**Who needs it and why**
- Foundries that print sand moulds without patterns. They run the machine themselves, in shifts, and pay for its repairs.
- Other buyers take the bare arm for palletizing.

**What it is**
- A floor-standing four-axis palletizing arm with a sand binder-jetting head. The head lays sand, levels it and jets binder in one pass.

**Targets**
- 110 kg at the flange, head included, at 2.4 m from the turning axis
- Turns 165° each way
- Axis speeds 145, 110, 120 and 400°/s, waist to tool
- Repeats a position within 0.25 mm
- Prints at least 640 mm wide at 100 dpi and 0.5 m/s, in layers of 0.4 mm
- Arm and head together under 1,100 kg
- Stands within 1,150 x 800 mm of floor
- An overrun at full speed must not break a main part

**What it must fit**
- Tool flange to ISO 9409-1-125-6-M10
- Sand bed 520 mm above the floor, its middle 1,725 mm from the turning axis, with passes 1.2 m long
- 400 V three-phase, 24 V, air at 6 bar, binder and vacuum from the cell

**Surroundings**
- Abrasive sand, binder splashes and hosing down. The arm is to reach IP67.

**Repair**
- The foundry's own fitter changes a motor, or takes off the head, without rewiring.

**Volume and cost**
- 500 arms a year, about 40 of them with the head
- Works cost, without control cabinet: 30,000 euros for the arm, 20,000 for the head

**Our shop**
- We cast, machine and assemble heavy machinery.
- No mill here reaches all the feet of a machine this size in one setting.
- Small sheet parts are tumbled; long ones can only be deburred by hand, and hands are short.

# The design

**What the load asks of the shoulder**

The load is 110 kg at 2.4 m, and it must hang level, because a tilted head prints a tilted layer. If a motor at the elbow carried the forearm, the shoulder would hold the whole reach: 110 × 9.81 × 2.14 m = 2,310 N m from the load alone. A forearm of about 65 kg and a wrist of 50 kg add some 1,800 N m. That calls for a larger drive or a balancer.

I put both arm motors at the shoulder. One turns the lower arm. The other turns a 400 mm crank, whose rod tilts the upper arm by an equal tail. Axis 2 then only moves the elbow: the load's share is 110 × 9.81 × 0.945 × sin 85° = 1,016 N m. Axis 3 takes 110 × 9.81 × 1.025 = 1,106 N m. With the estimated castings the totals are 2,750 and 1,750 N m.

Two more link chains hold the wrist level, so it needs no tilt motor. A six-axis wrist would add two drives for motions the job never uses.

Lower arm 945 and upper arm 1,025 mm, opened to 155°, span 1,923 mm. Adding 260 mm of shoulder offset and 220 mm at the wrist gives 2,403 mm.

**One motor for three axes**

The cost aim decides this: axes 1, 2 and 3 share one 22 N m servo motor (55 peak), and axes 2 and 3 one reducer size. Axis 3 could do with less, but a third motor size costs more than it saves.

- Axes 2 and 3: 22 × 171 × 0.8 = 3,010 N m rated, 7,525 peak, through cycloidal reducers rated 3,136. Each brake holds 40 × 171 = 6,840 N m. Axis 3 at 120°/s turns its motor at 3,420 rpm; the limit is 3,500.
- Axis 1: 35.6 × 120/32 = 133.5:1 gives 2,350 N m rated and 5,875 peak. Stretched and loaded, the arm has an estimated 1,250 kg m², and the spinning gears and rotor add some 300, so it reaches 145°/s in about 0.67 s.
- Axis 4: 4.2 × 57 × 0.8 = 190 N m, 475 peak. A 110 kg load 0.9 m square has 15 kg m² and reaches 400°/s in 0.22 s.

The reducers' own main bearings carry the frame, the lower arm, the crank and the tool flange.

**Nine lines through a turning waist**

A motor on the waist axis would force the cables outside, where they snag. I set it 190 mm aside and drive a hollow reducer through a gear pair. A tube of 88.9 mm bore then passes the nine lines, a bundle 44 mm across.

Held close above and below the tube, the lines would twist too sharply. They are gripped in the base's port and on the frame, and lie in a loose loop on a plate under the base. About 1.08 m is free: 165° / 1.08 m = 153°/m, against 360 for robot torsion cable. They must never be tied in between.

**Stops that give way**

Axes 2 and 3 end on polyurethane blocks 44 mm high, touched 1° past the limit. At 6 J/cm³, squeezed to half height, a 66 × 56 block takes about 920 J and a 90 × 26 block 560 J. Like blocks guard the angle between the arms.

An overrun of the waist carries 0.5 × 1,550 × 2.53² = 5,000 J, which would take about 830 cm³ of such blocks. Instead a plain S355 pin hangs from the frame, meets a lug on the base about 1.5° past the limit, and bends. It is renewed through a pocket in the base's front.

**Iron for stiffness, aluminium for the rods**

At 500 a year, patterns pay, and cored castings give hollow arms that carry the harness inside. The mass limit leaves room for ductile iron in base, frame, arms, crank and wrist; it is over twice as stiff as aluminium.

The rods are cast aluminium. With 25 or 155° between the arms the drive rod sees up to 7,525 / (0.4 × sin 25°) = 44.5 kN; it buckles at about 80 kN. The levelling triangle is iron, because its rods pull 50 mm to either side of it: an estimated 237 MPa in a brake stop, too much for cast aluminium. The iron's grade has still to be set for it: EN-GJS-400-15 yields at 250, which leaves too little, and EN-GJS-500-7 at 320.

Elbow and wrist turn on preloaded taper roller bearings, since play there shows at the head. The right elbow shaft also carries the triangle, so it is quenched and tempered.

The base's feet are milled in pairs and its reducer seat in another set-up, as our tables require. Four feet set diagonally keep the floor space to about 1,007 × 720 mm, connector box included.

**A head that lays, levels and prints**

In the order of the pass come trough, blade and jets. Each jet module has 256 nozzles at 100 dpi. At a pitch of 59.25 mm, eleven cover 658 mm, which leaves 9 mm a side. Twelve cover 717 mm and make two equal rows. Their feet are 96 mm long, so neighbours must alternate between rows.

The data rate is 12 × 256 × 500 / 0.254 = 6.05 Mbit/s, over a 10 Mbit/s link.

Sand needs 717 × 500 × 0.4 = 143 cm³/s. I estimate 200 cm³/s through 48 outlets of 6 mm. A gate shifts 10 mm to close them all, and a screw spreads the sand along the trough. The trough hangs on two load cells that report its filling. If one broke, its end of the trough, about 9 kg with the sand, would fall; a lip on the bracket above catches it after 2 mm, at about 1.4 kN and 100 MPa.

Beam, trough and jet carrier are extruded profiles, sawn, drilled, and milled only where other pieces fit. Long slots and hollows come with the section, which saves milling time on 40 heads a year. The covers are laser-cut sheet.

**Assembly and the foundry's fitter**

The waist reducer goes into the frame, and both onto the base. The crank is set between the cheeks and screwed on through the open left bore; the lower arm follows, screwed on through its own reducer. Then come covers, motors, upper arm, drive rod, wrist, front levelling rod, triangle and rear levelling rod. The harness is laid when the arm stands complete, with axis 1 at zero.

Each motor is tested on the bench. It comes off with four mounting screws, the two screws and two glands of its cable cover, and one plug; its input gear comes with it. For a shoulder motor the oil is drained first and the arm is propped, because the brake is in the motor. A loose prop can slip, so a 12 mm pin from the fitter's kit also locks each shoulder axis to the frame: one goes through the left cheek into the lower arm, one through the right cheek into the crank. They fit with axis 2 at 0 and axis 3 at 10°; if a motor has failed, a hoist brings the arm there while the brake's button is held. Weight then asks next to nothing of axis 2 and at most 1,750 N m of axis 3, which is 8.9 kN on a pin 197 mm out. With a lever of 15 mm it sees 780 MPa, and is hardened to bear about 1,400; a pin of 8 mm, as used for calibration elsewhere, would see 2,650.

The head comes off with six M10 screws, one cable plug and three tubes. At 56 kg it can't be held by hand, so each head comes with a stand, bolted to the floor, on which the arm sets it down first. Two steel forks, 40 mm wide and 700 mm up, take the ends of the beam and leave the screws open from below. The head's weight acts an estimated 35 mm off the beam's middle, 50 with sand; the beam reaches 85 mm each way, so the head doesn't tip.

**Check against the brief**

- Reach 2.4 m: met, 2,403 mm.
- 110 kg: not shown yet. Axis 2 needs 2,750 of 3,010 N m, under a tenth to spare on estimated castings, whose masses have to be worked out from the model. The strength of castings and links in a brake stop is to be tested. The head takes 56 kg, and about 4 l of sand 6 kg.
- 165° each way: met. Harness life is to be tested.
- Speeds: met in motor speed, at most 3,420 of 3,500 rpm on the main axes and 3,800 of 4,000 on axis 4. Full speed under full load is to be tested. With the head on, axis 4 keeps to 120° each way for its hoses.
- 0.25 mm: to be tested.
- 640 mm at 100 dpi and 0.5 m/s: met, 717 mm. Sand flow is to be tested. An even 0.4 mm layer isn't shown: how far the blade strays from level over a pass has to be worked out.
- Mass: met by estimate, 981 of 1,100 kg.
- Floor space: met, 1,007 × 720 of 1,150 × 800 mm.
- Overrun: to be tested. The waist pin is spent each time: at 9 kN m, 5,000 J bend it by about 32°. What axes 2 and 3 bring to their blocks with their rotors must be calculated first. For axis 3 a rough estimate is 600 J, over the 560 J of its block, which must grow if that is confirmed.
- Tool flange, bed and supplies: met. The flange has six M10 on 125 mm; over a pass the arms stand at 80 to 88°, within 25 to 155; sockets and unions take all five supplies.
- IP67: to be tested. The wiring bay's cable seal is slit from each hole to its edge, and needs sealant or glands before that. Sand, binder and hosing on the head are to be tested too.
- Repair without rewiring: the plugs allow it, but it stays open until the lock pins and the head's stand are drawn.
- Cost: not costed. Before release it must be, against 30,000 euros for the arm and 20,000 for the head. Shared motors and reducers, no balancer, and sawn profiles serve it.

Weak spots: the trough has no stay beside its load cells, so the head must be moved gently. It needs stays that take the side loads, yet leave it free to be weighed, and that need is still missed: the cells are bolted up stiffly and would take most of the load even beside a stay, so their joints and the stays have to be worked out together. Until it has them, a side shock can also push a broken end off its lip, which reaches only 15 mm under it and has no nose. Several sheet parts are too long for the tumbler and, like the castings' machined edges, would need deburring by hand. Hands are short for that, so the long sheets are bought with machine-rounded edges, at a price still to be asked, and the castings' edges are broken on the mill.

The model that follows doesn't have the side stays yet, and they hold up its release. The head's stand and the lock pins aren't in it either, and still have to be drawn.

design.py (build123d, millimetres) builds the pieces and their assembly, and ends with product, the parts list, where each made piece names the folder of its shop programs. Its other words: bodies: what moves as one, the first standing still; joins: how the copies of a body hold; joints: a tree, each at 0 in the pose drawn; flexible: thin and springy; stops: copies that meet at the end of a range; loops: pins that close a linkage; couples: gears, screws, belts and cables; cables: drawn only; order: each copy with the way it comes from, and how far; show: about six seconds of the product at work; stands: false if it is held, hung or bolted down; mounted: what a wall, door or bench holds; yearly: how many are made in a year; spec: the ratings, loads, sizes and flows of such a product; drives: what moves each axis; tools: tool points with their payload; unit: two parts of one bought reducer or screw. Part 1 of 6:

FILE: design.py
"""Four-axis palletizing arm, 110 kg at 2.4 m, with a sand binder-jetting head.
Each link is drawn upright or level about its own pivot: forward is -x, its right side is +y."""
import math
from collections import namedtuple
from functools import cache

from build123d import *


# ---------------------------------------------------------------- axes and pose
SHOULDER_X, SHOULDER_Z = -260, 742.5
LOWER, UPPER, TAIL = 945, 1025, 400
REAR_PIN, FRONT_PIN = (260, 145), (-235, 190)  # the levelling pins, from their pivots
TOOL_X, TOOL_Z = -220, -251.5
A1, A2, A3, A4 = -95, 23, 40, 0
DRAFT = 2
LEAD_IN = 0.8
RAMP, RAMP_ANGLE = 2, 30  # the mouth of a bore that an O-ring is pushed into, a side; 20 degrees in ISO 3601-2
RING_GRIP, SHAFT_GRIP, SHRINK = 0.02, 0.01, 0.09  # interference on the diameter: outer and inner bearing rings (N7, k5), and a motor's shield in its frame
PILOT_PLAY, SPIGOT_PLAY = 0.06, 0.12  # play on the diameter: the reducers' ground pilots, and milled spigots
MOTOR_PLAY, CASE_PLAY, REGISTER_GRIP = 0.02, 0.03, 0.05  # what centres an input gear: the motor's spigot (j6 in H7), the reducer's pilot on that side, and the flange's light press in its frame
STATOR_STRAIN = 0.0015  # a steel stator keeps its grip in the aluminium frame up to 145 C
PRESS_STRAIN = 1 / 800  # of ground pins and shafts in their hubs
FACE_GROOVE = {1.8: (2.4, 1.35), 2.5: (3.2, 1.9)}  # width and depth by an O-ring's cord: squeezed 25 %, the groove filled to 80 %
PILOT_CORD, PILOT_GROOVE = 4, (5.4, 3)  # the same round a pilot
PITCH = {3: 0.5, 4: 0.7, 5: 0.8, 6: 1, 8: 1.25, 10: 1.5, 12: 1.75, 16: 2, 24: 3}
FINE = 1.5
CLEAR = {3: 3.4, 4: 4.5, 5: 5.5, 6: 6.6, 8: 9, 10: 11, 12: 13.5, 16: 17.5}
HEAD_SEAT = {4: 8, 5: 10, 6: 11, 8: 15, 10: 18, 12: 20, 16: 26}
DRILL_POINT = 140
TOOLING_HOLE = 7
DOWEL_PLAY, DOWEL_TRAVEL = 0.04, 2  # across and along the slot of a dowel that only clocks its piece
PLUG_M, PLUG_PITCH, PLUG_LONG = 8, 1, 8  # taper plugs DIN 906
SYNC_D, SYNC_AT = 8, (-36, 194)  # reamed seats for the calibration pin; those in the cheeks lie so far from the shoulder
LOCK_D = 12  # of the seats in cheeks, lower arm and crank: their pins also hold axes 2 and 3 while a motor is off
LOWER_SYNC, CRANK_SYNC = 0, 10  # the angles of axes 2 and 3 at which their seats line up with them; the crank's is in its upper lug, behind the damper
SIDES = (-1, 1)
UP, DOWN, LEFT, RIGHT, FORE, AFT = (0, 0, 1), (0, 0, -1), (0, -1, 0), (0, 1, 0), (-1, 0, 0), (1, 0, 0)


# ---------------------------------------------------------------- sketches and features
def polar(r, angle):
    return r * math.cos(math.radians(angle)), r * math.sin(math.radians(angle))


def tight(d):
    return round(d * (1 + PRESS_STRAIN), 2)


def circle_of(d, count, first=0):
    return [polar(d / 2, first + 360 * k / count) for k in range(count)]


def corners(points):
    """Each corner (u, v[, size]) as the points that it is cut to: a size above 0 rounds it, one below 0 chamfers it."""
    out = []
    for before, here, after in zip(points[-1:] + points[:-1], points, points[1:] + points[:1]):
        p, size = Vector(*here[:2]), here[2] if len(here) > 2 else 0
        a, b = (Vector(*before[:2]) - p).normalized(), (Vector(*after[:2]) - p).normalized()
        half = math.radians(a.get_angle(b)) / 2
        if size > 0:
            leg = size / math.tan(half)
            out.append([p + a * leg, p + (a + b).normalized() * (size / math.sin(half) - size), p + b * leg])
        else:
            out.append([p - a * size, p - b * size] if size else [p])
    return out


def outline(points):
    cut, edges = corners(list(points)), []
    for here, after in zip(cut, cut[1:] + cut[:1]):
        if len(here) > 1:
            edges.append(Edge.make_three_point_arc(*here) if len(here) == 3 else Edge.make_line(*here))
        if (after[0] - here[-1]).length > 1e-6:
            edges.append(Edge.make_line(here[-1], after[0]))
    return Wire(edges)


def blended(points):
    """An outline whose corners are eased by parabolas: a section for lofts."""
    cut = corners(points)
    return Wire([edge for p, here, after in zip(points, cut, cut[1:] + cut[:1])
                 for edge in [Edge.make_bezier(here[0], Vector(*p[:2]), here[-1])] * (len(here) > 1) + [Edge.make_line(here[-1], after[0])]])


def sketch(points, plane=Plane.XY):
    area = sum(a[0] * b[1] - a[1] * b[0] for a, b in zip(points, [*points[1:], points[0]]))
    return plane * Face(outline(points if area > 0 else points[::-1]))


def oblong(u0, u1, v0, v1, r=0):
    return [(u0, v0, r), (u1, v0, r), (u1, v1, r), (u0, v1, r)]


def strip(a, b, width, r=0):
    """A bar's outline from a to b."""
    n = Vector(a[1] - b[1], b[0] - a[0]).normalized() * (width / 2)
    return [(p[0] + s * n.X, p[1] + s * n.Y, r) for p, s in ((a, -1), (b, -1), (b, 1), (a, 1))]


def on_ray(angle, way, points):
    """Points (out, aside) of a radius at that angle; aside is counter-clockwise for way 1."""
    return [(*tuple(Vector(u, way * v).rotate(Axis.Z, angle))[:2], *r) for u, v, *r in points]


def mirrored(half):
    """An outline that is symmetric about v = 0, from its upper half."""
    return [*half, *((p[0], -p[1], *p[2:]) for p in reversed(half) if p[1])]


def prism(points, height, draft=0, edge=0):
    face = sketch(points)
    solid = Solid.extrude_taper(face, (0, 0, height), draft) if draft else Solid.extrude(face, (0, 0, height))
    rim = solid.faces().sort_by(Axis.Z)[-1].edges()
    return solid.fillet(edge, rim) if edge > 0 else solid.chamfer(-edge, None, rim) if edge else solid


def pad(points, z0, z1, draft=0, edge=0):
    """A plan outline (x, y) raised from z0 to z1, narrowing by its draft, with its far edge rounded (chamfered, if the size is negative)."""
    way = 1 if z1 > z0 else -1
    return Plane((0, 0, z0), AFT, (0, 0, way)) * prism([(p[0], way * p[1], *p[2:]) for p in points], abs(z1 - z0), draft, edge)


def slab(points, y0, y1, draft=0, edge=0):
    """The same for a side outline (x, z), from y0 to y1."""
    way = 1 if y1 > y0 else -1
    return Plane((0, y0, 0), AFT, (0, way, 0)) * prism([(p[0], -way * p[1], *p[2:]) for p in points], abs(y1 - y0), draft, edge)


def turned(profile):
    """A section (r, z) revolved about z."""
    return Solid.revolve(sketch(profile, Plane.XZ), 360, Axis.Z)


def peg(d, at, way, length, draft=0, edge=0):
    top = d / 2 - length * math.tan(math.radians(draft))
    return Plane(at, z_dir=way) * turned([(0, 0), (d / 2, 0), (top, length, edge), (0, length)])


def drum(d, at, y0, y1, draft=DRAFT, edge=0):
    """A round boss about (x, z), from y0 to y1."""
    return peg(d, (at[0], y0, at[1]), RIGHT if y1 > y0 else LEFT, abs(y1 - y0), draft, edge)


def ring(bore, d, z0, z1, chamfer=0):
    return [(bore / 2, z0, -chamfer * bool(bore)), (d / 2, z0, -chamfer), (d / 2, z1, -chamfer), (bore / 2, z1, -chamfer * bool(bore))]


# A row of like holes. kind: "through", "blind", "tap" (blind), "tap through", "fit" (H7, with a lead-in), "sealed fit" (with a ramp), "dowel" (reamed, blind),
# "reamed through", "flat" (flat floor) or "groove" (for an O-ring: d is its bore, depth its cord)
Holes = namedtuple("Holes", "name at into d depth kind pitch", defaults=[None])
# A dowel's slot. mouth: a plane whose z points into the piece, and whose x lies on the line to the round dowel or the pilot that centres it
Slot = namedtuple("Slot", "name mouth d depth")


def on_z(points, z):
    return [(p[0], p[1], z) for p in points]


def on_y(points, y):
    return [(p[0], y, p[1]) for p in points]


def on_x(points, x):
    return [(x, p[0], p[1]) for p in points]


def moved(points, by):
    return [tuple(a + b for a, b in zip(p, by)) for p in points]


def pitch_of(row):
    return row.pitch or PITCH[row.d]


def tap_drill(row):
    return round(row.d - pitch_of(row) + 0.01, 1)


def drill_depth(row):
    return row.depth + 4 * pitch_of(row) if row.kind == "tap" else row.depth


def hole_section(row):
    r, cone = row.d / 2, math.tan(math.radians(90 - DRILL_POINT / 2))
    if row.kind == "groove":
        (wide, deep), middle = FACE_GROOVE[row.depth], r + row.depth / 2
        return oblong(middle - wide / 2, middle + wide / 2, 0, deep)
    if row.kind == "tap":
        core, deep = tap_drill(row) / 2, drill_depth(row)
        return [(0, 0), (r, 0), (r, row.depth), (core, row.depth), (core, deep), (0, deep + core * cone)]
    mouth = {"fit": [(r + LEAD_IN, 0), (r, LEAD_IN)], "sealed fit": [(r + RAMP, 0), (r, RAMP / math.tan(math.radians(RAMP_ANGLE)))]}.get(row.kind, [(r, 0)])
    return [(0, 0), *mouth, (r, row.depth), (0, row.depth + r * cone * (row.kind in ("blind", "dowel")))]


def drill(rows):
    """Cuts each row of holes from the piece that is being built."""
    tools = [(row, turned(hole_section(row))) for row in rows]
    cut(*(tool.moved(Plane(p, z_dir=row.into).location) for row, tool in tools for p in row.at))


def dowel_slot(d):
    wide, long = d + DOWEL_PLAY, d + DOWEL_TRAVEL
    return oblong(-long / 2, long / 2, -wide / 2, wide / 2, wide / 2)


def cut_slots(*slots):
    cut(*(slot.mouth * prism(dowel_slot(slot.d), slot.depth) for slot in slots))


def sunk(name, at, into, m, through, sink):
    """Clearance holes with counterbores for cap screws."""
    return [Holes(name + " seats", at, into, HEAD_SEAT[m], sink, "flat"), Holes(name, at, into, CLEAR[m], through, "through")]


def plain(name, at, into, m, through):
    return Holes(name, at, into, CLEAR[m], through, "through")


def plugged(name, at, into, through):
    return Holes(name, at, into, PLUG_M, through, "tap through", PLUG_PITCH)


def face_groove(name, z, into, bore, cord):
    return Holes(name, [(0, 0, z)], into, bore, cord, "groove")


def pilot_groove(r, z, d):
    """Part of a section (r, z): the groove about z in a pilot of radius r, for an O-ring that seals in a bore d."""
    wide, deep = PILOT_GROOVE
    return [(r, z - wide / 2), (d / 2 - deep, z - wide / 2), (d / 2 - deep, z + wide / 2), (r, z + wide / 2)]


def machined(blank, rows):
    with BuildPart() as piece:
        add(blank)
        drill(rows)
    return piece.part


def revolved(profile, rows=()):
    with BuildPart() as piece:
        revolve(sketch(profile, Plane.XZ), Axis.Z)
        if rows:
            drill(rows)
    return piece.part


def plate(points, thick, rows=(), windows=()):
    with BuildPart() as piece:
        extrude(sketch(points), thick)
        if windows:
            cut(*(pad(window, 0, thick) for window in windows))
        if rows:
            drill(rows)
    return piece.part


def bent(line, thick, radius):
    """The section of a sheet: its inner face runs along the line, and the metal lies to the right of it."""
    ways = [(Vector(*b) - Vector(*a)).normalized() for a, b in zip(line, line[1:])]
    inner, outer = [], []
    for p, a, b in zip(line, ways[:1] + ways, ways + ways[-1:]):
        q, turn = Vector(*p) + Vector(a.Y + b.Y, -a.X - b.X) * (thick / (1 + a.dot(b))), a.cross(b).Z
        near, far = (0, 0) if abs(turn) < 1e-9 else (radius, radius + thick) if turn > 0 else (radius + thick, radius)
        inner.append((*p, near))
        outer.append((q.X, q.Y, far))
    return outer + inner[::-1]


def cut(*solids):
    add(list(solids), mode=Mode.SUBTRACT)


def fuse(*solids):
    add(list(solids))


# ---------------------------------------------------------------- end stops: blocks of polyurethane, 95 Shore A, bonded on steel plates
# Each is touched 1 degree past its limit, and takes 6 J a cm3 when an overrun at full speed squeezes it to half its height.
THIN, THICK, BUFFER_HIGH = 1.9, 3.04, 44
BUFFER_STACK = THICK + BUFFER_HIGH
ARM_BUFFER, LUG_BUFFER = (66, 56), (90, 26)  # length and width: 920 J at the ends of axis 2; 560 J at those of axis 3, and in pairs between the arms
LOWER_ENDS, CRANK_ENDS, FOLDED, STRETCHED = (86, -41), (121, -21), 24, 156  # axes 2 and 3, and the angle between the arms


def buffer_screws(size):
    return [(side * size[0] / 4, 0) for side in SIDES]


def seat_holes(seats, size):
    return [Holes("Lug screws", [tuple(seat.from_local_coords(p)) for p in buffer_screws(size)], tuple(-seat.z_dir), 6, 10, "tap") for seat in seats]


def seat_plane(points, y):
    """From three points (x, z): the seat's middle, one along it, and one that it faces."""
    at, along, toward = (Vector(x, y, z) for x, z in points)
    return Plane(at, along - at, toward - at)


# ---------------------------------------------------------------- base: its rear is +x
BASE_R, BASE_RIM, BASE_TOP, BASE_WALL = 330, 10, 182, 15
NECK_R, NECK_UNDER, NECK_TOP = 197, 200, 235
FOOT_ANGLES = (43, 137, 223, 317)
FOOT_ROOT, FOOT_SHOULDER, FOOT_TIP, FOOT_HALF, FOOT_TOP, GUSSET = 274, 408, 503, 112, 48, 17
FOOT_BOLT = (344, 54)  # two M24 floor bolts a foot
RIB_COUNT, RIB_TOP = 24, 195
PORT_X, PORT_HALF, PORT_TOP = 385, 172, 200
STOP_R, STOP_LUG_TOP = 280, 264
PIN_BAY_R, PIN_BAY_HALF, PIN_BAY_FLOOR = STOP_R - 38, 72, 62  # the front pocket: with axis 1 at zero the stop pin drops into it, and is taken out forward
TUBE_D, TUBE_BORE, TUBE_COLLAR, TUBE_TOP = 100, 88.9, 124, 428
WAIST_CARRIER_D, WAIST_CARRIER_SCREWS = 330, circle_of(280, 12, 15)
PORT_SCREWS = [(y, z) for y in (-150, 150) for z in (40, 165)]
LID_SCREWS = [(362, y) for y in (-140, 0, 140)]
BASE_UNDER = BASE_TOP - 18
EARTH_AT = (232, -70, BASE_UNDER)
RIB_ANGLES, RIB_HOLE_R = [a for a in range(0, 360, 360 // RIB_COUNT) if a % 180], 268
DRAIN_AT, DRAIN_WAY_D, DRAIN_RISER = (-NECK_R - 5, 0, 216), 8, (-118, 0)  # the oil of axis 1 leaves by the floor of its reducer
BASE_SYNC = (*polar(STOP_R, -82.5), BASE_TOP + 6)  # the stop pin is run against a calibration pin that stands here


def on_feet(points, feet=FOOT_ANGLES):
    return [tuple(Vector(*p).rotate(Axis.Z, a))[:2] for a in feet for p in points]


FLOOR_BOLTS = on_feet([FOOT_BOLT, (FOOT_BOLT[0], -FOOT_BOLT[1])])
BOTTOM_SEAT, BOTTOM_EDGE, BOTTOM_CORNER = FOOT_ROOT + 14, FOOT_ROOT + 27, 250  # the bottom plate lies under the feet's roots, inside their soles
BOTTOM_SCREWS, BOTTOM_DOWELS, BOTTOM_DOWEL_DEEP, BOTTOM_DOWEL_HOLE = on_feet([(BOTTOM_SEAT, 30)]), on_feet([(BOTTOM_SEAT, 0)], FOOT_ANGLES[::2]), 15, 6.3
BASE_HOLES = [
    Holes("Tooling holes", on_z(on_feet([(455, 0)]), FOOT_TOP), DOWN, TOOLING_HOLE, FOOT_TOP, "through"),
    Holes("Floor bolt seats", on_z(FLOOR_BOLTS, FOOT_TOP), DOWN, 48, 2, "flat"),
    Holes("Floor bolts", on_z(FLOOR_BOLTS, FOOT_TOP), DOWN, 25, FOOT_TOP, "through"),
    Holes("Guide sleeves", on_z(on_feet([(385, 0)], FOOT_ANGLES[1:3]), FOOT_TOP), DOWN, 24, FOOT_TOP, "through"),
    Holes("Transport holes", on_z(on_feet([(422, 0)]), FOOT_TOP), DOWN, 14, FOOT_TOP, "through"),
    Holes("Reducer pilot", [(0, 0, NECK_TOP)], DOWN, WAIST_CARRIER_D, 5, "fit"),
    Holes("Tube collar", [(0, 0, NECK_TOP - 5)], DOWN, TUBE_COLLAR + 1, 8, "flat"),
    Holes("Tube seat", [(0, 0, NECK_TOP - 13)], DOWN, TUBE_D, NECK_TOP - 13 - NECK_UNDER, "fit"),
    *sunk("Reducer screws", on_z(WAIST_CARRIER_SCREWS, NECK_UNDER), UP, 16, NECK_TOP - NECK_UNDER, 2),
    Holes("Lid screws", on_z(LID_SCREWS, PORT_TOP), DOWN, 6, 14, "tap"),
    Holes("Box screws", on_x(PORT_SCREWS, PORT_X), FORE, 6, 14, "tap"),
    Holes("Earth screw", [EARTH_AT], UP, 6, 10, "tap"),
    Holes("Rib holes", on_z([polar(RIB_HOLE_R, a) for a in RIB_ANGLES if a % 90 != 45], RIB_TOP), DOWN, 8, 12, "tap"),
    Holes("Sync seat", [BASE_SYNC], DOWN, SYNC_D, 14, "dowel"),
    Holes("Drain", [DRAIN_AT], AFT, 20, 15, "tap", FINE),
    Holes("Drain way", [moved([DRAIN_AT], (16, 0, 0))[0]], AFT, DRAIN_WAY_D, DRAIN_RISER[0] - DRAIN_AT[0] - 12, "blind"),
    Holes("Drain way", on_z([DRAIN_RISER], NECK_TOP - 5), DOWN, DRAIN_WAY_D, NECK_TOP - 5 - DRAIN_AT[2], "blind"),
    Holes("Drain seal", on_z([DRAIN_RISER], NECK_TOP - 5), DOWN, 14, 2.5, "groove"),
    Holes("Bottom screws", on_z(BOTTOM_SCREWS, BASE_RIM), UP, 6, 14, "tap"),
    Holes("Bottom dowels", on_z(BOTTOM_DOWELS, BASE_RIM), UP, 6, BOTTOM_DOWEL_DEEP + 1, "dowel"),
]


def base_foot():
    plan = mirrored([(FOOT_ROOT, FOOT_HALF, 12), (FOOT_SHOULDER, FOOT_HALF, 16), (FOOT_TIP, 20, 16)])
    slope = [(BASE_R + 8, BASE_TOP + 30), (BASE_R + 14, BASE_TOP - 8, 16), (FOOT_SHOULDER - 6, FOOT_TOP, 14), (FOOT_TIP + 20, FOOT_TOP), (FOOT_TIP + 20, BASE_TOP + 30)]
    with BuildPart() as foot:
        add(pad(plan, BASE_RIM, BASE_TOP - 4, DRAFT, 5))
        cut(slab(slope, -150, 150))
        add(pad(mirrored([(FOOT_ROOT + 30, FOOT_HALF - 22, 14), (FOOT_SHOULDER - 10, FOOT_HALF - 22, 14), (FOOT_TIP - 26, 14, 14)]), BASE_RIM, 0, 5))
    return foot.part


def base_pocket(half, floor):
    return pad(oblong(FOOT_ROOT + 12, FOOT_TIP + 60, -half, half, 32), RIB_TOP + 5, floor, DRAFT + 1, 10)


def pin_bay(more=0, r=26, end=FOOT_TIP + 60):
    return mirrored([(PIN_BAY_R - more, 34 + 0.6 * more, r), (STOP_R + 16 - more / 2, PIN_BAY_HALF + 1.4 * more, r), (end, PIN_BAY_HALF + 1.4 * more, r)])


def base_room():
    inner = BASE_R - BASE_WALL
    return turned([(0, 0), (inner + 1, 0), (inner - 6, BASE_UNDER, 16), (NECK_R - 16, BASE_UNDER, 14), (NECK_R - 24, NECK_UNDER, 10), (0, NECK_UNDER)])


def lug_room(more=0):
    return pad(oblong(STOP_R - 30 - more, STOP_R + 26 + more, -26 - more, 26 + more, 12), BASE_TOP - 30, STOP_LUG_TOP - 24 + more, 3, 6)


def base_port(reach=0):
    return Rot(0, 0, 90) * slab(oblong(-128, 128, 45, 150, 20), -BASE_R + 70, -PORT_X - reach)


@cache
def base_casting():
    with BuildPart() as base:
        add(turned([(0, BASE_RIM), (BASE_R, BASE_RIM), (BASE_R - 7, BASE_TOP, 14), (NECK_R + 2, BASE_TOP + 2, 14), (NECK_R, NECK_TOP), (0, NECK_TOP)]))
        add(pad(oblong(250, PORT_X + 6.5, -PORT_HALF - 6, PORT_HALF + 6, 14), BASE_RIM, PORT_TOP, DRAFT))
        cut(pad(oblong(PORT_X, PORT_X + 20, -200, 200), 0, PORT_TOP + 1), pad(oblong(200, BASE_R + 8, -200, 200), BASE_TOP + 4, PORT_TOP + 1))
        rib = pad(oblong(NECK_R + 28, BASE_R - 16, -17, 17, 6), BASE_TOP - 6, RIB_TOP, 8, 2)
        add([Rot(0, 0, a) * rib for a in RIB_ANGLES])
        fuse(pad(oblong(DRAIN_AT[0], 10 - NECK_R, -18, 18, 3), BASE_TOP - 2, NECK_TOP), peg(26, BASE_SYNC, DOWN, 12, -6))
        add(pad(oblong(STOP_R - 48, STOP_R + 50, -44, 44, 22), BASE_TOP - 6, STOP_LUG_TOP, 3, 5))
        cut(base_room(), lug_room())
        foot = base_foot()
        add([Rot(0, 0, a) * foot for a in FOOT_ANGLES])
        add(Rot(0, 0, 180) * pad(pin_bay(11, 8, BASE_R - 24), 45, BASE_TOP - 4))
        add(Rot(0, 0, 180) * pad(mirrored([(FOOT_ROOT + 4, 86), (BASE_R - 22, 86), (BASE_R - 9, 0)]), 45, 66))
        add([Rot(0, 0, a) * base_pocket(FOOT_HALF - GUSSET, FOOT_TOP) for a in FOOT_ANGLES] + [Rot(0, 0, 180) * pad(pin_bay(), RIB_TOP + 5, PIN_BAY_FLOOR, DRAFT + 1, 10)], mode=Mode.SUBTRACT)
        cut(base_port(5))
    return base.part


def make_base():
    return machined(base_casting(), BASE_HOLES)


# ---------------------------------------------------------------- turning frame
SKIRT_Z, SKIRT_D, DRUM_D, DECK_Z, GEAR_ROOF = 297, 464, 388, 422, 408
WAIST_PILOT, WAIST_SCREWS = 350, circle_of(406, 16, 11.25)
MOTOR1_AT, MOTOR1_TURN, MOTOR1_Z = polar(190, -56), 42, 443
MOTOR_SPIGOT, MOTOR_SCREWS = 130, circle_of(200, 4, 45)
CHEEK_IN, CHEEK_OUT, RING_OUT, RING_D = 135, 176, 232, 380
ROD_RELIEF, ROD_RELIEF_Y = oblong(-400, -120, 888, 950), 226  # on the right ring's top, where the rear rod passes when axis 2 overruns
REDUCER_PILOT, REDUCER_FLANGE, REDUCER_SEAT, REDUCER_SCREWS = 284, 325, 200, circle_of(304, 16, 11.25)
SHOULDER = (SHOULDER_X, SHOULDER_Z)
ANCHOR = (SHOULDER_X + REAR_PIN[0], SHOULDER_Z + REAR_PIN[1])
LINK_BOSS_Y, LINK_PIN_D, LINK_PIN_DEPTH = 222, 25, 20
LIFT_EYE, STOP_BOSS_Z, FLOOR_TOP, WELL_Z = (-434, 856), 345, 432, 380
STOP_PIN_D, STOP_SOCKET, STOP_ROOF = 50, 60, 16
STOP_RIBS, STOP_RIB_WIDE, STOP_RIB_Y = [((-155, -194.5), (-75, -152.5)), (polar(238, 254), polar(154, 254))], 26, 105  # on the right cheek, from the shoulder: the ends of axis 3
ARM_STOPS, ARM_STOP_R, ARM_STOP_Y = ((270, 1), (314, -1)), 183, -103  # under the lower arm's hub: the radii that its two dampers face along, and the side on which each has its seat
ARM_STOP_SPAN = (ARM_STOP_R - ARM_BUFFER[0] / 2 - 2, ARM_STOP_R + ARM_BUFFER[0] / 2 + 2)
ARM_STOP_BLOCK = moved([p for angle, way in ARM_STOPS for p in on_ray(angle, way, [(out, BUFFER_STACK) for out in ARM_STOP_SPAN[::way]])], SHOULDER)
ARM_SEATS = [seat_plane(moved(on_ray(angle, way, [(ARM_STOP_R, BUFFER_STACK), (ARM_STOP_R + 1, BUFFER_STACK), (ARM_STOP_R, 0)]), SHOULDER), ARM_STOP_Y) for angle, way in ARM_STOPS]
GUIDE_Z, GUIDE_SCREWS = DECK_Z + 6, circle_of(136, 3, 0)
CHEEK_FRONT = [(-300, 918), (-486, 896, 44), (-392, 440, 30), (-372, 400)]
BAY_Y, BAY_FLOOR = -272, -150
BAY = [(-408, 566, 16), (-338, 596, 10), (-296, 574, 60), (-224, 574, 60), (-156, 604, 10), (-86, 574, 16), (-86, 414, 16), (-376, 414, 16)]
BAY_ROOM = [(-380, 552, 14), (-112, 552, 14), (-112, 436, 14), (-356, 436, 14)]
BAY_SCREWS = [(-334, 578), (-160, 586), (-100, 428), (-364, 428)]
BAY_WINDOW = (-205, -130, 462, 525, 22)
SMB_HOLES = [(x, z) for x in (-345, -235) for z in (462, 528)]
MOTOR1_PLACE = Pos(*MOTOR1_AT, MOTOR1_Z) * Rot(0, 0, MOTOR1_TURN)


def at_motor1(*point):
    return tuple((MOTOR1_PLACE * Pos(*point)).position)


def link_pin_holes(at, y, into):
    """The seat of a levelling pin, and the thread of its through screw."""
    return [Holes("Pin seat", on_y([at], y), into, LINK_PIN_D, LINK_PIN_DEPTH, "fit"), Holes("Pin screw", on_y([at], y + into[1] * LINK_PIN_DEPTH), into, 10, 17, "tap")]


def cheek_holes(side):
    into = (0, -side, 0)
    return [
        Holes("Reducer flange", on_y([SHOULDER], side * (REDUCER_SEAT + 3)), into, REDUCER_FLANGE + 1, 3, "flat"),
        Holes("Reducer pilot", on_y([SHOULDER], side * REDUCER_SEAT), into, REDUCER_PILOT, 30, "fit"),
        Holes("Reducer screws", on_y(moved(REDUCER_SCREWS, SHOULDER), side * REDUCER_SEAT), into, 12, 28, "tap"),
        Holes("Sync seat", on_y(moved([SYNC_AT], SHOULDER), side * (CHEEK_OUT + 14)), into, LOCK_D, CHEEK_OUT + 11 - CHEEK_IN, "reamed through"),
    ]


MOTOR1_PLUG, SKIRT_PLUG = at_motor1(-111, -36, -34), (*polar(SKIRT_D / 2 + 8, -88), 326)
MOTOR1_PLUG_WAY, SKIRT_PLUG_WAY = (*polar(1, MOTOR1_TURN), 0), (*polar(-1, -88), 0)
FRAME_HOLES = [
    Holes("Tooling holes", on_z([(x, y) for x in (-340, -250) for y in (-48, 48)], WELL_Z), DOWN, TOOLING_HOLE, WELL_Z - STOP_BOSS_Z, "through"),
    plugged("Plugged tooling holes", on_y([(x, z) for x in (-300, -220) for z in (460, 508)], BAY_FLOOR), RIGHT, -CHEEK_IN - BAY_FLOOR),
    Holes("Waist pilot", [(0, 0, SKIRT_Z)], UP, WAIST_PILOT, 25, "sealed fit"),
    Holes("Waist screws", on_z(WAIST_SCREWS, SKIRT_Z), UP, 12, 26, "tap"),
    Holes("Tube seal", [(0, 0, DECK_Z + 6)], DOWN, 120, 13, "fit"),
    Holes("Tube way", [(0, 0, DECK_Z - 7)], DOWN, TUBE_D + 6, DECK_Z - 7 - GEAR_ROOF, "through"),
    Holes("Motor spigot", [at_motor1(0, 0, 0)], DOWN, MOTOR_SPIGOT + SPIGOT_PLAY - MOTOR_PLAY, 12, "fit"),  # a milled seat needs more play than a turned one
    Holes("Motor screws", [at_motor1(*p, 0) for p in MOTOR_SCREWS], DOWN, 12, 22, "tap"),
    Holes("Stop pin", [(-STOP_R, 0, STOP_BOSS_Z)], UP, STOP_PIN_D, STOP_SOCKET, "fit"), plain("Stop screw", [(-STOP_R, 0, STOP_BOSS_Z + STOP_SOCKET + STOP_ROOF)], DOWN, 10, STOP_ROOF),
    Holes("Guide screws", on_z(GUIDE_SCREWS, GUIDE_Z), DOWN, 6, 10, "tap"),
    *cheek_holes(-1), *cheek_holes(1), *link_pin_holes(ANCHOR, LINK_BOSS_Y, LEFT), *seat_holes(ARM_SEATS, ARM_BUFFER),
    Holes("Bay screws", on_y(BAY_SCREWS, BAY_Y), RIGHT, 6, 14, "tap"),
    Holes("Board posts", on_y(SMB_HOLES, BAY_FLOOR), RIGHT, 4, 8, "tap"),
    Holes("Fill plug", [MOTOR1_PLUG], MOTOR1_PLUG_WAY, 20, 15, "tap", FINE),
    Holes("Fill way", [MOTOR1_PLUG], MOTOR1_PLUG_WAY, 18.5, 64, "through"),
    # Oil is pumped in at the skirt until it stands at the upper plug, over the gears; it is drained at the neck of the base.
    Holes("Level plug", [SKIRT_PLUG], SKIRT_PLUG_WAY, 20, 15, "tap", FINE),
    Holes("Level way", [SKIRT_PLUG], SKIRT_PLUG_WAY, 18.5, 74, "through"),
]


def frame_rooms():
    """Oil room, reducer bores, wiring bay, windows and lifting eyes."""
    oil = turned([(0, SKIRT_Z - 5), (WAIST_PILOT / 2 - 4, SKIRT_Z - 5), (WAIST_PILOT / 2 - 4, SKIRT_Z + 24), (WAIST_PILOT / 2 + 9, SKIRT_Z + 24),
                  (WAIST_PILOT / 2 + 9, 340), (160, 372), (160, GEAR_ROOF, -3), (0, GEAR_ROOF)])
    pinion = MOTOR1_PLACE * turned([(0, -70), (MOTOR_SPIGOT / 2 + 2, -70, 8), (MOTOR_SPIGOT / 2 + 2, -11), (MOTOR_SPIGOT / 2 - 4, -11), (MOTOR_SPIGOT / 2 - 4, 5), (0, 5)])
    bore = turned([(0, CHEEK_IN - 20), (REDUCER_PILOT / 2 + 4, CHEEK_IN - 20), (REDUCER_PILOT / 2 + 4, REDUCER_SEAT - 29), (REDUCER_PILOT / 2 - 4, REDUCER_SEAT - 29),
                   (REDUCER_PILOT / 2 - 4, REDUCER_SEAT + 3), (REDUCER_FLANGE / 2 + 3, REDUCER_SEAT + 3), (REDUCER_FLANGE / 2 + 3, RING_OUT + 5), (0, RING_OUT + 5)])
    return [oil, pinion, *(Plane((SHOULDER_X, 0, SHOULDER_Z), z_dir=way) * bore for way in (LEFT, RIGHT)),
            slab(BAY_ROOM, BAY_Y - 5, BAY_FLOOR, 1, 6), slab(oblong(*BAY_WINDOW), BAY_FLOOR - 5, -CHEEK_IN + 20),
            slab(oblong(-332, -158, 450, 518, 33), RING_OUT, CHEEK_IN - 20), drum(45, LIFT_EYE, -RING_OUT, RING_OUT, 0)]


def frame_wells():
    """What keeps the walls even: the floor's well, the sump round the pinion, and hollows over the bay and behind the levelling pin"""
    floor = pad(oblong(-365, -190, -72, 72, 20), FLOOR_TOP + 1, WELL_Z, 3, -4) - peg(88, (-STOP_R, 0, WELL_Z - 1), UP, STOP_BOSS_Z + STOP_SOCKET + STOP_ROOF + 1 - WELL_Z, 3, -3)
    sump = MOTOR1_PLACE * (pad(oblong(-88, 88, -76, 60, 16), -66, -36) + pad(oblong(-88, 88, -46, 60, 16), -60, -103, 2, -4))
    over_bay = ([(-374, 540), (-310, 540), (-318, 574, 8), (-365, 600, 40), (-398, 632, 5)], [(-205, 540), (-112, 540), (-96, 560, 8), (-96, 668, 6), (-150, 602, 40), (-200, 574, 8)])
    return [floor, sump, *(slab(hollow, BAY_FLOOR - 4, -206) for hollow in over_bay), drum(61, ANCHOR, CHEEK_IN - 1, 170, 8, -4)]


@cache
def frame_casting():
    skirt = [(0, SKIRT_Z), (220, SKIRT_Z), (221, SKIRT_Z + 3), (SKIRT_D / 2, SKIRT_Z + 3, -1.5), (SKIRT_D / 2 - 1, 350, 5), (DRUM_D / 2 + 2, 366, 8),
             (DRUM_D / 2, DECK_Z - 12, 14), (160, DECK_Z - 2, 30), (81, DECK_Z), (76, DECK_Z + 6), (0, DECK_Z + 6)]
    right = [*CHEEK_FRONT, (-36, 400), (-34, 560, 500), (10, 735, 500), (84, 880, 60), (40, 946, 42), (-170, 928)]
    left = [*CHEEK_FRONT, (-74, 400), (-74, 760), (-200, 900)]
    with BuildPart() as frame:
        add(turned(skirt))
        add(MOTOR1_PLACE * pad(oblong(-111, 111, -98, 104, 22), -82, 0))
        add(MOTOR1_PLACE * pad(oblong(-108, 108, -66, 60, 18), -80, SKIRT_Z + 4 - MOTOR1_Z, 2))
        add(peg(52, (*polar(SKIRT_D / 2 - 30, -88), SKIRT_PLUG[2]), [-v for v in SKIRT_PLUG_WAY], 38))
        add(pad(mirrored([(-95, CHEEK_OUT - 3, 10), (-388, CHEEK_OUT - 3, 20)]), 396, FLOOR_TOP, DRAFT, 8))
        add(pad(mirrored([(-170, 120, 10), (-385, 72, 40)]), 400, STOP_BOSS_Z, 20, -3))
        for side, shape, edge in ((1, right, -3), (-1, left, 6)):
            add(slab(shape, side * CHEEK_IN, side * CHEEK_OUT, DRAFT, 8))
            add(drum(RING_D, SHOULDER, side * (CHEEK_IN - 2), side * RING_OUT, DRAFT, edge))
            add(slab(oblong(-335, -215, 905, 952, 6), side * (CHEEK_IN + 3), side * (CHEEK_OUT + 14), DRAFT, -2))
        fuse(*(slab(strip(*moved(rib, SHOULDER), STOP_RIB_WIDE, 5), CHEEK_IN + 2, STOP_RIB_Y, 4, -2) for rib in STOP_RIBS), slab(ARM_STOP_BLOCK, -CHEEK_IN - 5, ARM_STOP_Y + ARM_BUFFER[1] / 2 + 2, 0, -1.5))
        add(slab([(-430, 700), (-384, 440, 20), (-73, 440, 20), (-71, 745), (-260, 760)], -CHEEK_IN - 4, -RING_OUT + 6, DRAFT, 12))
        add(slab([(x, z, r + 4) for x, z, r in BAY], -CHEEK_IN - 8, BAY_Y))
        fuse(drum(104, ANCHOR, CHEEK_IN + 4, LINK_BOSS_Y), slab(strip((-108, 842), (-86, 804), 30, 4), -CHEEK_IN - 1, -CHEEK_IN - 27, DRAFT, 3))
        for rib in (((-20, 925), (-200, 908)), ((48, 850), (-12, 730)), ((-6, 745), (-50, 560)), ((-48, 575), (-52, 420)), ((-15, 840), (-95, 800))):
            add(slab(strip(*rib, 20, 6), CHEEK_OUT - 12, CHEEK_OUT + 24, 3, 4))
        cut(slab([(-52, 900, 8), (-140, 895, 8), (-88, 835, 8), (-40, 858, 8)], CHEEK_IN - 1, CHEEK_IN + 22, 5, -3),
            slab([(22, 826, 8), (-66, 790, 8), (-58, 650, 6)], CHEEK_IN - 1, CHEEK_IN + 22, 5, -2))
        cut(*frame_rooms(), slab(ROD_RELIEF, RING_OUT + 1, ROD_RELIEF_Y, 30))
        cut(*frame_wells())
    return frame.part


def make_frame():
    return machined(frame_casting(), FRAME_HOLES)


# ---------------------------------------------------------------- lower arm and crank
HUB_OUT, HUB_IN, HUB_D, OUTPUT_D = 125, 85, 282, 250
HUB_RELIEF_D = 140
THROUGH_SCREWS = circle_of(186, 12, 15)  # of the lower arm's hub
HUB_SEALS, SEAL_WASHER = (150, 212), 2  # their holes come from the oil room: an O-ring lies inside and one outside their circle, and a seal washer under each head
OUTPUT_SCREWS = [polar(108, 15 * k) for k in range(24) if k % 8 != 3]
LOWER_WALL, FORK_GAP, ELBOW_BOSS, ELBOW_BOSS_Y = 15, 82, 120, 128  # each boss is faced in the set-up that bores its bearing's shoulder
TAPER_BORE, TAPER_D, TAPER_WIDE, CONE_EDGE, ELBOW_BEARING_Y = 40, 68, 19, 0.8, 92  # taper roller bearing 32008
PIVOT_LAND, PIVOT_SEAL_D, OUTER_SEAL_WIDE, CAP_D, CUP_ROOM = 50, 62, 8, 72, 16  # where the lips run; seals; end caps, whose bores pass the lock nut's socket
LOWER_ROWS = [  # z, front, rear, half width
    (60, -138, 72, 103), (190, -142, 52, 103), (300, -142, 42, 103), (410, -139, 36, 103), (525, -132, 35, 104),
    (640, -121, 39, 106), (755, -103, 52, 110), (858, -84, 64, 113), (945, -68, 68, 114), (1020, -58, 68, 114)]
ELBOW = (0, LOWER)
LOWER_WINDOW = [(-88, 432, 28), (-6, 432, 28), (2, 662, 28), (-66, 662, 28)]
DAMPER_AT, DAMPER_X, DAMPER_THICK = (35, 490), 52, 10
LUG_SEAT, LUG_DAMPER_Y = STOP_RIB_WIDE / 2 - 1 + BUFFER_STACK, STOP_RIB_Y + LUG_BUFFER[1] / 2
CRANK_LUG = [(-47, LUG_SEAT, 3), (57, LUG_SEAT, 8), (57, LUG_SEAT - 16), (104, LUG_SEAT), (104, 160), (-47, LUG_SEAT + 24, 6)]  # along a stop rib and away from it
ARM_LUG = [(120, 0), (ARM_STOP_SPAN[1], 0, 3), (ARM_STOP_SPAN[1], 22, 8), (120, 64)]  # along the radius that meets a damper, and away from it
FOLD_X, FOLD_Z, FOLD_YS = 91, 316, (-37, 53)  # the faces of the two dampers on the arm's back, which the crank meets
FOLD_SEATS = [Plane((FOLD_X - BUFFER_STACK, y, FOLD_Z), UP, AFT) for y in FOLD_YS]
HORN, HORN_OUT = [(30, 700, 3), (78, 736, 4), (76, 752, 4), (40, 800, 3)], 96
HORN_LEVER, HORN_Y, TAIL_PAD_Z = 184, 65, -2  # the two dampers inside the horns, which the upper arm's tail meets
STRETCHED_ARM, HORN_SEAT_Z = Pos(0, 0, LOWER) * Rot(0, STRETCHED - 90, 0), TAIL_PAD_Z - BUFFER_STACK  # the upper arm as the lower arm sees it then
HORN_SPAN = (HORN_LEVER - LUG_BUFFER[0] / 2 - 3, HORN_LEVER + LUG_BUFFER[0] / 2 + 3)
HORN_SEATS = [Plane(STRETCHED_ARM * Plane((HORN_LEVER, side * HORN_Y, HORN_SEAT_Z), AFT, UP).location) for side in SIDES]
ROOT_WEB, ROOT_WEB_Y = [(-131, 62), (-131, 104, 30), (-72, 148, 80), (0, 160, 80), (45, 156), (52, 96)], -8  # ties the front and rear walls to the hub
ROOT_HAUNCH = [(-122, 50), (-133, 196, 24), (42, 196, 24), (62, 90), (0, 20)]  # thickens the left wall from the hub up
CLAMP_SPAN, CLAMP_LONG, CLAMP_WIDE, CLAMP_HIGH, CLAMP_PLATE, CLAMP_GRIP = 40, 57, 30, 42, 6, 12  # harness clamps, and the wall under their screws
LOWER_CLAMP = (-45, 86, 300)  # the middle of its seat
LOWER_CLAMP_SCREWS = [(LOWER_CLAMP[0] + side * CLAMP_SPAN / 2, LOWER_CLAMP[2]) for side in SIDES]


def clamp_holes(points, seat, sink, side=1):
    """Recesses for a clamp's screws; the spare ones on the left are tapped, and shut by short screws."""
    floor = seat + CLAMP_GRIP
    return [Holes("Clamp screws seats", on_y(points, side * (floor + sink)), (0, -side, 0), 16, sink, "flat"),
            plain("Clamp screws", on_y(points, floor), LEFT, 6, CLAMP_GRIP) if side > 0 else Holes("Blanking screws", on_y(points, -floor), RIGHT, 6, 10, "tap through")]


def output_holes(side, sync):
    """Where a reducer's output flange is screwed on: the crank's from the inside, the lower arm's through its reducer."""
    screws = sunk("Output screws", on_y(OUTPUT_SCREWS, HUB_IN), RIGHT, 12, HUB_OUT - HUB_IN, 13) if side > 0 else [Holes("Output screws", on_y(THROUGH_SCREWS, -HUB_OUT), RIGHT, 16, HUB_OUT - HUB_IN, "tap through")]
    return [Holes("Tooling holes", on_y(circle_of(124, 4), side * HUB_IN), (0, side, 0), TOOLING_HOLE, HUB_OUT - HUB_IN, "through"),
            Holes("Output pilot", [(0, side * (HUB_OUT + 5), 0)], (0, -side, 0), OUTPUT_D, 5, "fit"), *screws,
            Holes("Sync seat", on_y(on_ray(-sync, 1, [SYNC_AT]), side * (HUB_OUT + 5)), (0, -side, 0), LOCK_D, 14, "dowel")]


def at_rib(k, angle, points):
    """Points (along, away) from the middle of a stop rib, on a link that meets it at that angle."""
    outer, inner = (Vector(*p).rotate(Axis.Z, -angle) for p in STOP_RIBS[k])
    along = (inner - outer).normalized()
    return [(*tuple((outer + inner) / 2 + along * u + along.rotate(Axis.Z, 90 - 180 * k) * v)[:2], *r) for u, v, *r in points]


def hub_relief(side):
    return drum(HUB_RELIEF_D, (0, 0), side * (HUB_OUT + 6), side * (HUB_OUT - 6), 10)

def taper_seat(at, side, face, shoulder, inner=None, capped=False):
    into, mouth = (0, -side, 0), shoulder + CUP_ROOM if capped else face
    return [*[Holes("Cap seat", on_y([at], side * face), into, CAP_D, face - mouth, "fit")] * capped, Holes("Bearing seat", on_y([at], side * mouth), into, TAPER_D - RING_GRIP, mouth - shoulder, "fit"),
            *([Holes("Seal seat", on_y([at], side * shoulder), into, PIVOT_SEAL_D, shoulder - inner, "fit")] if inner else [])]


LOWER_HOLES = [
    *output_holes(-1, LOWER_SYNC), *(row for side in SIDES for row in taper_seat(ELBOW, side, ELBOW_BOSS_Y, ELBOW_BEARING_Y, FORK_GAP)),
    *(Holes("Tooling holes", on_y([(64, 744)], side * HORN_OUT), (0, -side, 0), TOOLING_HOLE, HORN_OUT - FORK_GAP, "through") for side in SIDES),
    *(Holes(name, [(0, -HUB_OUT, 0)], RIGHT, bore, 2.5, "groove") for name, bore in zip(("Inner seal", "Outer seal"), HUB_SEALS)),
    *clamp_holes(LOWER_CLAMP_SCREWS, LOWER_CLAMP[1], 6),
    Holes("Damper screws", on_x([DAMPER_AT], DAMPER_X), FORE, 8, 16, "tap"),
    Holes("Pad holes", on_x([(-42, 474), (-42, 506), (-14, 490)], DAMPER_X), FORE, 8, 12, "tap"),
    *seat_holes(FOLD_SEATS + HORN_SEATS, LUG_BUFFER),
]


def lower_section(z, front, rear, half, wall=0):
    front, rear, half, r = front + wall, rear - wall, min(half - wall, FORK_GAP - 2 + max(0, 750 - z) / 10) if wall else half, 17 - wall / 3
    return Plane.XY.offset(z) * blended(mirrored([(front, 0), (front + 7, half, r), (rear - 7, half, r), (rear, 0)]))


def lower_room():
    rows = [(z - 12 * (k == 0), *rest) for k, (z, *rest) in enumerate(LOWER_ROWS[:-2])]
    return Solid.make_loft([lower_section(*row, LOWER_WALL) for row in rows])


def lower_cuts():
    """Windows, fork, cable notches, room for the horns' dampers, and the way for the harness and for the crank's disc, lugs and neck."""
    fork = [(-220, 716), (-110, 742, 30), (5, 742, 10), (5, 804, 10), (58, 800, 30), (160, 780), (160, 1060), (-220, 1060)]
    notch = lambda low, half: [(-half + 14, low, 26), (half - 14, low, 26), (half + 14, 850), (-half - 14, 850)]
    return [slab(LOWER_WINDOW, -130, 130), slab(fork, -FORK_GAP, FORK_GAP),
            Rot(0, 0, 90) * slab(notch(640, 56), 60, 170), Rot(0, 0, 90) * slab(notch(666, 50), 5, -110),
            STRETCHED_ARM * slab(oblong(100, HORN_SPAN[1] + 1, HORN_SEAT_Z, 40), -FORK_GAP, FORK_GAP),
            drum(256, (0, 0), -HUB_IN, 140, 0), drum(336, (0, 0), 140, 68, 0, 10), drum(516, (0, 0), 140, STOP_RIB_Y - 5, 0),
            slab([(-60, 90, 5), (-60, 140, 10), (110, 262, 10), (110, 90, 5)], 140, 16, DRAFT), slab([(20, 150), (20, 202, 8), (70, 254), (70, 150)], 140, -4), slab(oblong(-170, -80, 50, 114, 5), 140, 72, DRAFT)]


@cache
def lower_skin():
    crown = [(-150, 1030), (-150, LOWER), (-70, LOWER), (-62, LOWER + 66, 62), (70, LOWER + 66, 64), (72, LOWER), (150, LOWER), (150, 1030)]
    with BuildPart() as arm:
        add(Solid.make_loft([lower_section(*row) for row in LOWER_ROWS]))
        cut(slab(crown, -140, 140))
        fuse(*(drum(ELBOW_BOSS, ELBOW, side * 100, side * ELBOW_BOSS_Y, 4) for side in SIDES),
             *(slab(HORN, side * FORK_GAP, side * HORN_OUT, DRAFT, 2) for side in SIDES),
             slab([(25, 448), (DAMPER_X, 466, 4), (DAMPER_X, 514, 4), (25, 532)], -60, 62), slab(oblong(-50, 36, 196, 214, 5), -95, -112, 4, 2))
    return arm.part


@cache
def lower_casting():
    with BuildPart() as arm:
        add(lower_skin())
        cut(lower_room())
        fuse(slab(ROOT_WEB, -96, ROOT_WEB_Y, 0, 6), slab(ROOT_HAUNCH, -99, -HUB_OUT - 3, 30))
        fuse(drum(HUB_D + 4, (0, 0), -HUB_IN, -HUB_OUT - 5), drum(30, SYNC_AT, -100, -HUB_OUT - 5, 6, 2))
        fuse(*(slab(on_ray(angle - end, -way, ARM_LUG), ARM_STOP_Y + ARM_BUFFER[1] / 2, -HUB_OUT - 5) for (angle, way), end in zip(ARM_STOPS, LOWER_ENDS)))
        fuse(slab(oblong(20, FOLD_X - BUFFER_STACK, FOLD_Z - 50, FOLD_Z + 50, 3), FOLD_YS[0] - 17, FOLD_YS[1] + 17), slab(oblong(18, 30, FOLD_Z - 30, FOLD_Z + 30, 3), -92, 92))
        add(Pos(LOWER_CLAMP) * slab(oblong(-32, 32, -18, 18, 6), 6, 0))
        cut(*lower_cuts(), hub_relief(-1))
        fuse(*(STRETCHED_ARM * slab(oblong(*HORN_SPAN, HORN_SEAT_Z - 24, HORN_SEAT_Z, 2), side * (HORN_Y - 16), side * (FORK_GAP + 8)) for side in SIDES))
    return arm.part


def make_lower_arm():
    return machined(lower_casting(), LOWER_HOLES)


ROD_FORK, ROD_GAP, ROD_PIN_D, ROD_BORE, ROD_BEARING_D, ROD_BEARING_WIDE = 50, 24, 48, 40, 68, 38  # bearing SL04 5008
ROD_RIM_D, ROD_RIM_SINK = 53, 5


def rod_pin_holes():
    """The pin's rim stops on a shoulder in the left lug."""
    return [Holes("Rod pin rim", [(TAIL, -ROD_FORK, 0)], RIGHT, ROD_RIM_D + 0.5, ROD_RIM_SINK, "flat"),
            *(Holes("Rod pin", [(TAIL, side * y, 0)], (0, -side, 0), ROD_PIN_D, y - ROD_GAP, "fit") for side, y in ((-1, ROD_FORK - ROD_RIM_SINK), (1, ROD_FORK)))]


FOLDED_ARM = Rot(0, 90 - FOLDED, 0)  # the lower arm as the crank sees it when they meet
CRANK_SEATS = [seat_plane(at_rib(k, angle, [(0, LUG_SEAT), (1, LUG_SEAT), (0, 0)]), LUG_DAMPER_Y) for k, angle in enumerate(CRANK_ENDS)]
CRANK_HOLES = [*output_holes(1, CRANK_SYNC), *rod_pin_holes(), *seat_holes(CRANK_SEATS, LUG_BUFFER)]


def crank_slot():
    """The drive rod clears it up to 165 degrees between the arms."""
    return slab([(180, 100), (180, 20), (300, -14, 14), (300, -100), (480, -100), (480, 100)], -ROD_GAP, ROD_GAP)


def crank_hollow():
    """Open below"""
    return pad([(186, 100, 5), (232, 100, 10), (296, 46, 10), (282, -26, 4), (272, -26, 4)], -130, -32) + pad([(198, 96, 5), (230, 96, 10), (286, 46, 5), (228, 46, 8)], -40, 10)


@cache
def crank_casting():
    side_view = [(0, -146), (255, -82, 300), (TAIL + 50, -44, 43), (TAIL + 50, 46, 43), (300, 40, 80), (205, 34, 50), (90, 110)]
    plan = [(0, HUB_IN), (170, HUB_IN, 60), (262, -ROD_FORK, 16), (480, -ROD_FORK), (480, ROD_FORK), (325, ROD_FORK, 40), (240, HUB_OUT - 3, 60), (0, HUB_OUT - 3)]
    land = [(FOLD_X, FOLD_Z - 30), (FOLD_X, FOLD_Z + 46, 3), (128, FOLD_Z + 60), (128, FOLD_Z - 30)]  # square to the dampers that it meets
    with BuildPart() as crank:
        add(slab(side_view, HUB_OUT, -ROD_FORK - 4, 1.2))
        add(pad(plan, -160, 160), mode=Mode.INTERSECT)
        fuse(drum(300, (0, 0), HUB_IN, HUB_OUT + 5), *(slab(at_rib(k, angle, CRANK_LUG), STOP_RIB_Y, HUB_OUT + 5) for k, angle in enumerate(CRANK_ENDS)))
        cut(*(slab(at_rib(k, angle, oblong(-48, 48, 6, LUG_SEAT)), STOP_RIB_Y - 3, HUB_OUT + 6) for k, angle in enumerate(CRANK_ENDS)))
        fuse(*(FOLDED_ARM * slab(land, y0, y1) for y0, y1 in ((-ROD_FORK, -ROD_GAP), (ROD_GAP, FOLD_YS[1] + 14))))
        cut(FOLDED_ARM * slab([(FOLD_X, FOLD_Z - 56, 20), (FOLD_X, FOLD_Z + 50), (60, FOLD_Z + 50), (60, FOLD_Z - 94)], -60, HUB_OUT))
        cut(crank_slot(), crank_hollow(), hub_relief(1))
    return crank.part


def make_crank():
    return machined(crank_casting(), CRANK_HOLES)


# ---------------------------------------------------------------- upper arm
UPPER_WALL, UPPER_HUB_Y, TIP_HUB_Y, STUB_SINK, STUB_PILOT, STUB_THREAD, STUB_M = 9, 79, 72, 1, 12, 29, 27
WRIST_AXIS = (-UPPER, 0)
UPPER_ROWS = [  # x, bottom, top, half width
    (-UPPER, -46, 46, 57), (-900, -37, 74, 59), (-750, -24, 101, 62), (-600, -9, 127, 65), (-450, 6, 152, 69), (-320, 20, 170, 73),
    (-210, 24, 176, 75), (-110, 6, 178, 76), (-10, 0, 186, 76), (70, 4, 191, 76), (130, 8, 178, 75), (186, 12, 140, 71), (244, 16, 62, 62)]
TAIL_ROWS = [(20, -14, 62, 78), (110, 0, 66, 79), (200, 3, 66, 77), (260, 3, 66, 63), (320, 0, 64, ROD_FORK - 1), (TAIL, -10, 58, ROD_FORK - 3)]
UPPER_WINDOWS = [((-202, 104), (2, 116), 52), ((-700, 55), (-568, 70), 54), ((-946, 15), (-820, 36), 48)]
UPPER_BOSSES = [((82, 91), 86), ((32, 93), 86), ((-321, 113), 80), ((-321, 73), 80), ((-797, 58), 70), ((-797, 19), 70)]
UPPER_BOSS_WALL = 12  # the bosses are hollow behind, so that they freeze with the wall
TAIL_POCKETS = [(oblong(112, 212, 18, 54, 15), 60), (oblong(238, 322, 20, 52, 14), 42), (oblong(272, 310, 72, 100, 9), 10)]
UPPER_CLAMPS = [(-256, 60, 104), (-731, 48, 51)]
UPPER_LANDS = [(oblong(-96, -38, 150, 176, 5), 73), (oblong(-252, -200, 26, 52, 5), 72)]  # outline and half width: they square the bevels


def stub_holes(at, face, side):
    into = (0, -side, 0)
    return [Holes("Shaft collar", on_y([at], side * face), into, PIVOT_LAND + 2, STUB_SINK, "flat"), Holes("Shaft pilot", on_y([at], side * (face - STUB_SINK)), into, TAPER_BORE, STUB_PILOT, "fit"),
            Holes("Shaft thread", on_y([at], side * (face - STUB_SINK - STUB_PILOT)), into, STUB_M, STUB_THREAD + 3, "tap through", 2)]


UPPER_HOLES = [
    *rod_pin_holes(),
    *(row for side in SIDES for row in (
        *stub_holes((0, 0), UPPER_HUB_Y, side), *stub_holes(WRIST_AXIS, TIP_HUB_Y, side),
        Holes("Equipment holes", [(x, side * y, z) for (x, z), y in UPPER_BOSSES], (0, -side, 0), 8, 26, "tap through"),
        *(row for x, y, z in UPPER_CLAMPS for row in clamp_holes([(x, z + s * CLAMP_SPAN / 2) for s in SIDES], y, 3, side)))),
]


def upper_section(x, low, high, half):
    bevel, r = min(20, (high - low) / 5), 12
    shape = [(low, 0), (low + 2, half - 1.3 * bevel, r), (low + bevel, half, r), (high - bevel, half, r), (high - 2, half - 1.3 * bevel, r), (high, 0)]
    return Plane((x, 0, 0), UP, FORE) * blended(mirrored(shape))


def plain_section(x, low, high, half, r):
    return Plane((x, 0, 0), UP, FORE) * blended(mirrored([(low, 0), (low + 2.5, half, r), (high - 2.5, half, r), (high, 0)]))


def upper_room(wall=UPPER_WALL):
    """The body's hollow, and that of the hump over the tail."""
    body, hump = [(-UPPER + 62, -40, 60, 57), *UPPER_ROWS[1:-3], (122, 8, 180, 75)], [(100, 52, 183, 73), (150, 52, 165, 72), (196, 52, 126, 68)]
    rooms = [Solid.make_loft([plain_section(x, low + wall, high - wall, half - wall, min(36, (high - low) / 3.4)) for x, low, high, half in rows]) for rows in (body, hump)]
    return rooms[0] + rooms[1]


def upper_cuts():
    """Side windows, the harness ways at both ends, and the rod's fork."""
    gap, tip = (hub - STUB_SINK - STUB_PILOT - STUB_THREAD - 3 for hub in (UPPER_HUB_Y, TIP_HUB_Y))
    fork = [(285, -90), (300, 6, 20), (330, 40, 30), (340, 100), (490, 100), (490, -90)]
    return [*(slab(strip(a, b, w, w / 2 - 3), -95, 95) for a, b, w in UPPER_WINDOWS),
            pad(oblong(-165, 108, -gap, gap, 24), -100, 76), pad(oblong(-UPPER - 70, -845, -tip, tip, 20), -16, 120), pad(oblong(90, 272, -22, 22, 14), -40, 28, 0, 8), slab(fork, -ROD_GAP, ROD_GAP)]


def clamp_seats(y0, y1):
    return [Pos(at) * slab(oblong(-18, 18, -32, 32, 4), y0, y1) for at in UPPER_CLAMPS]
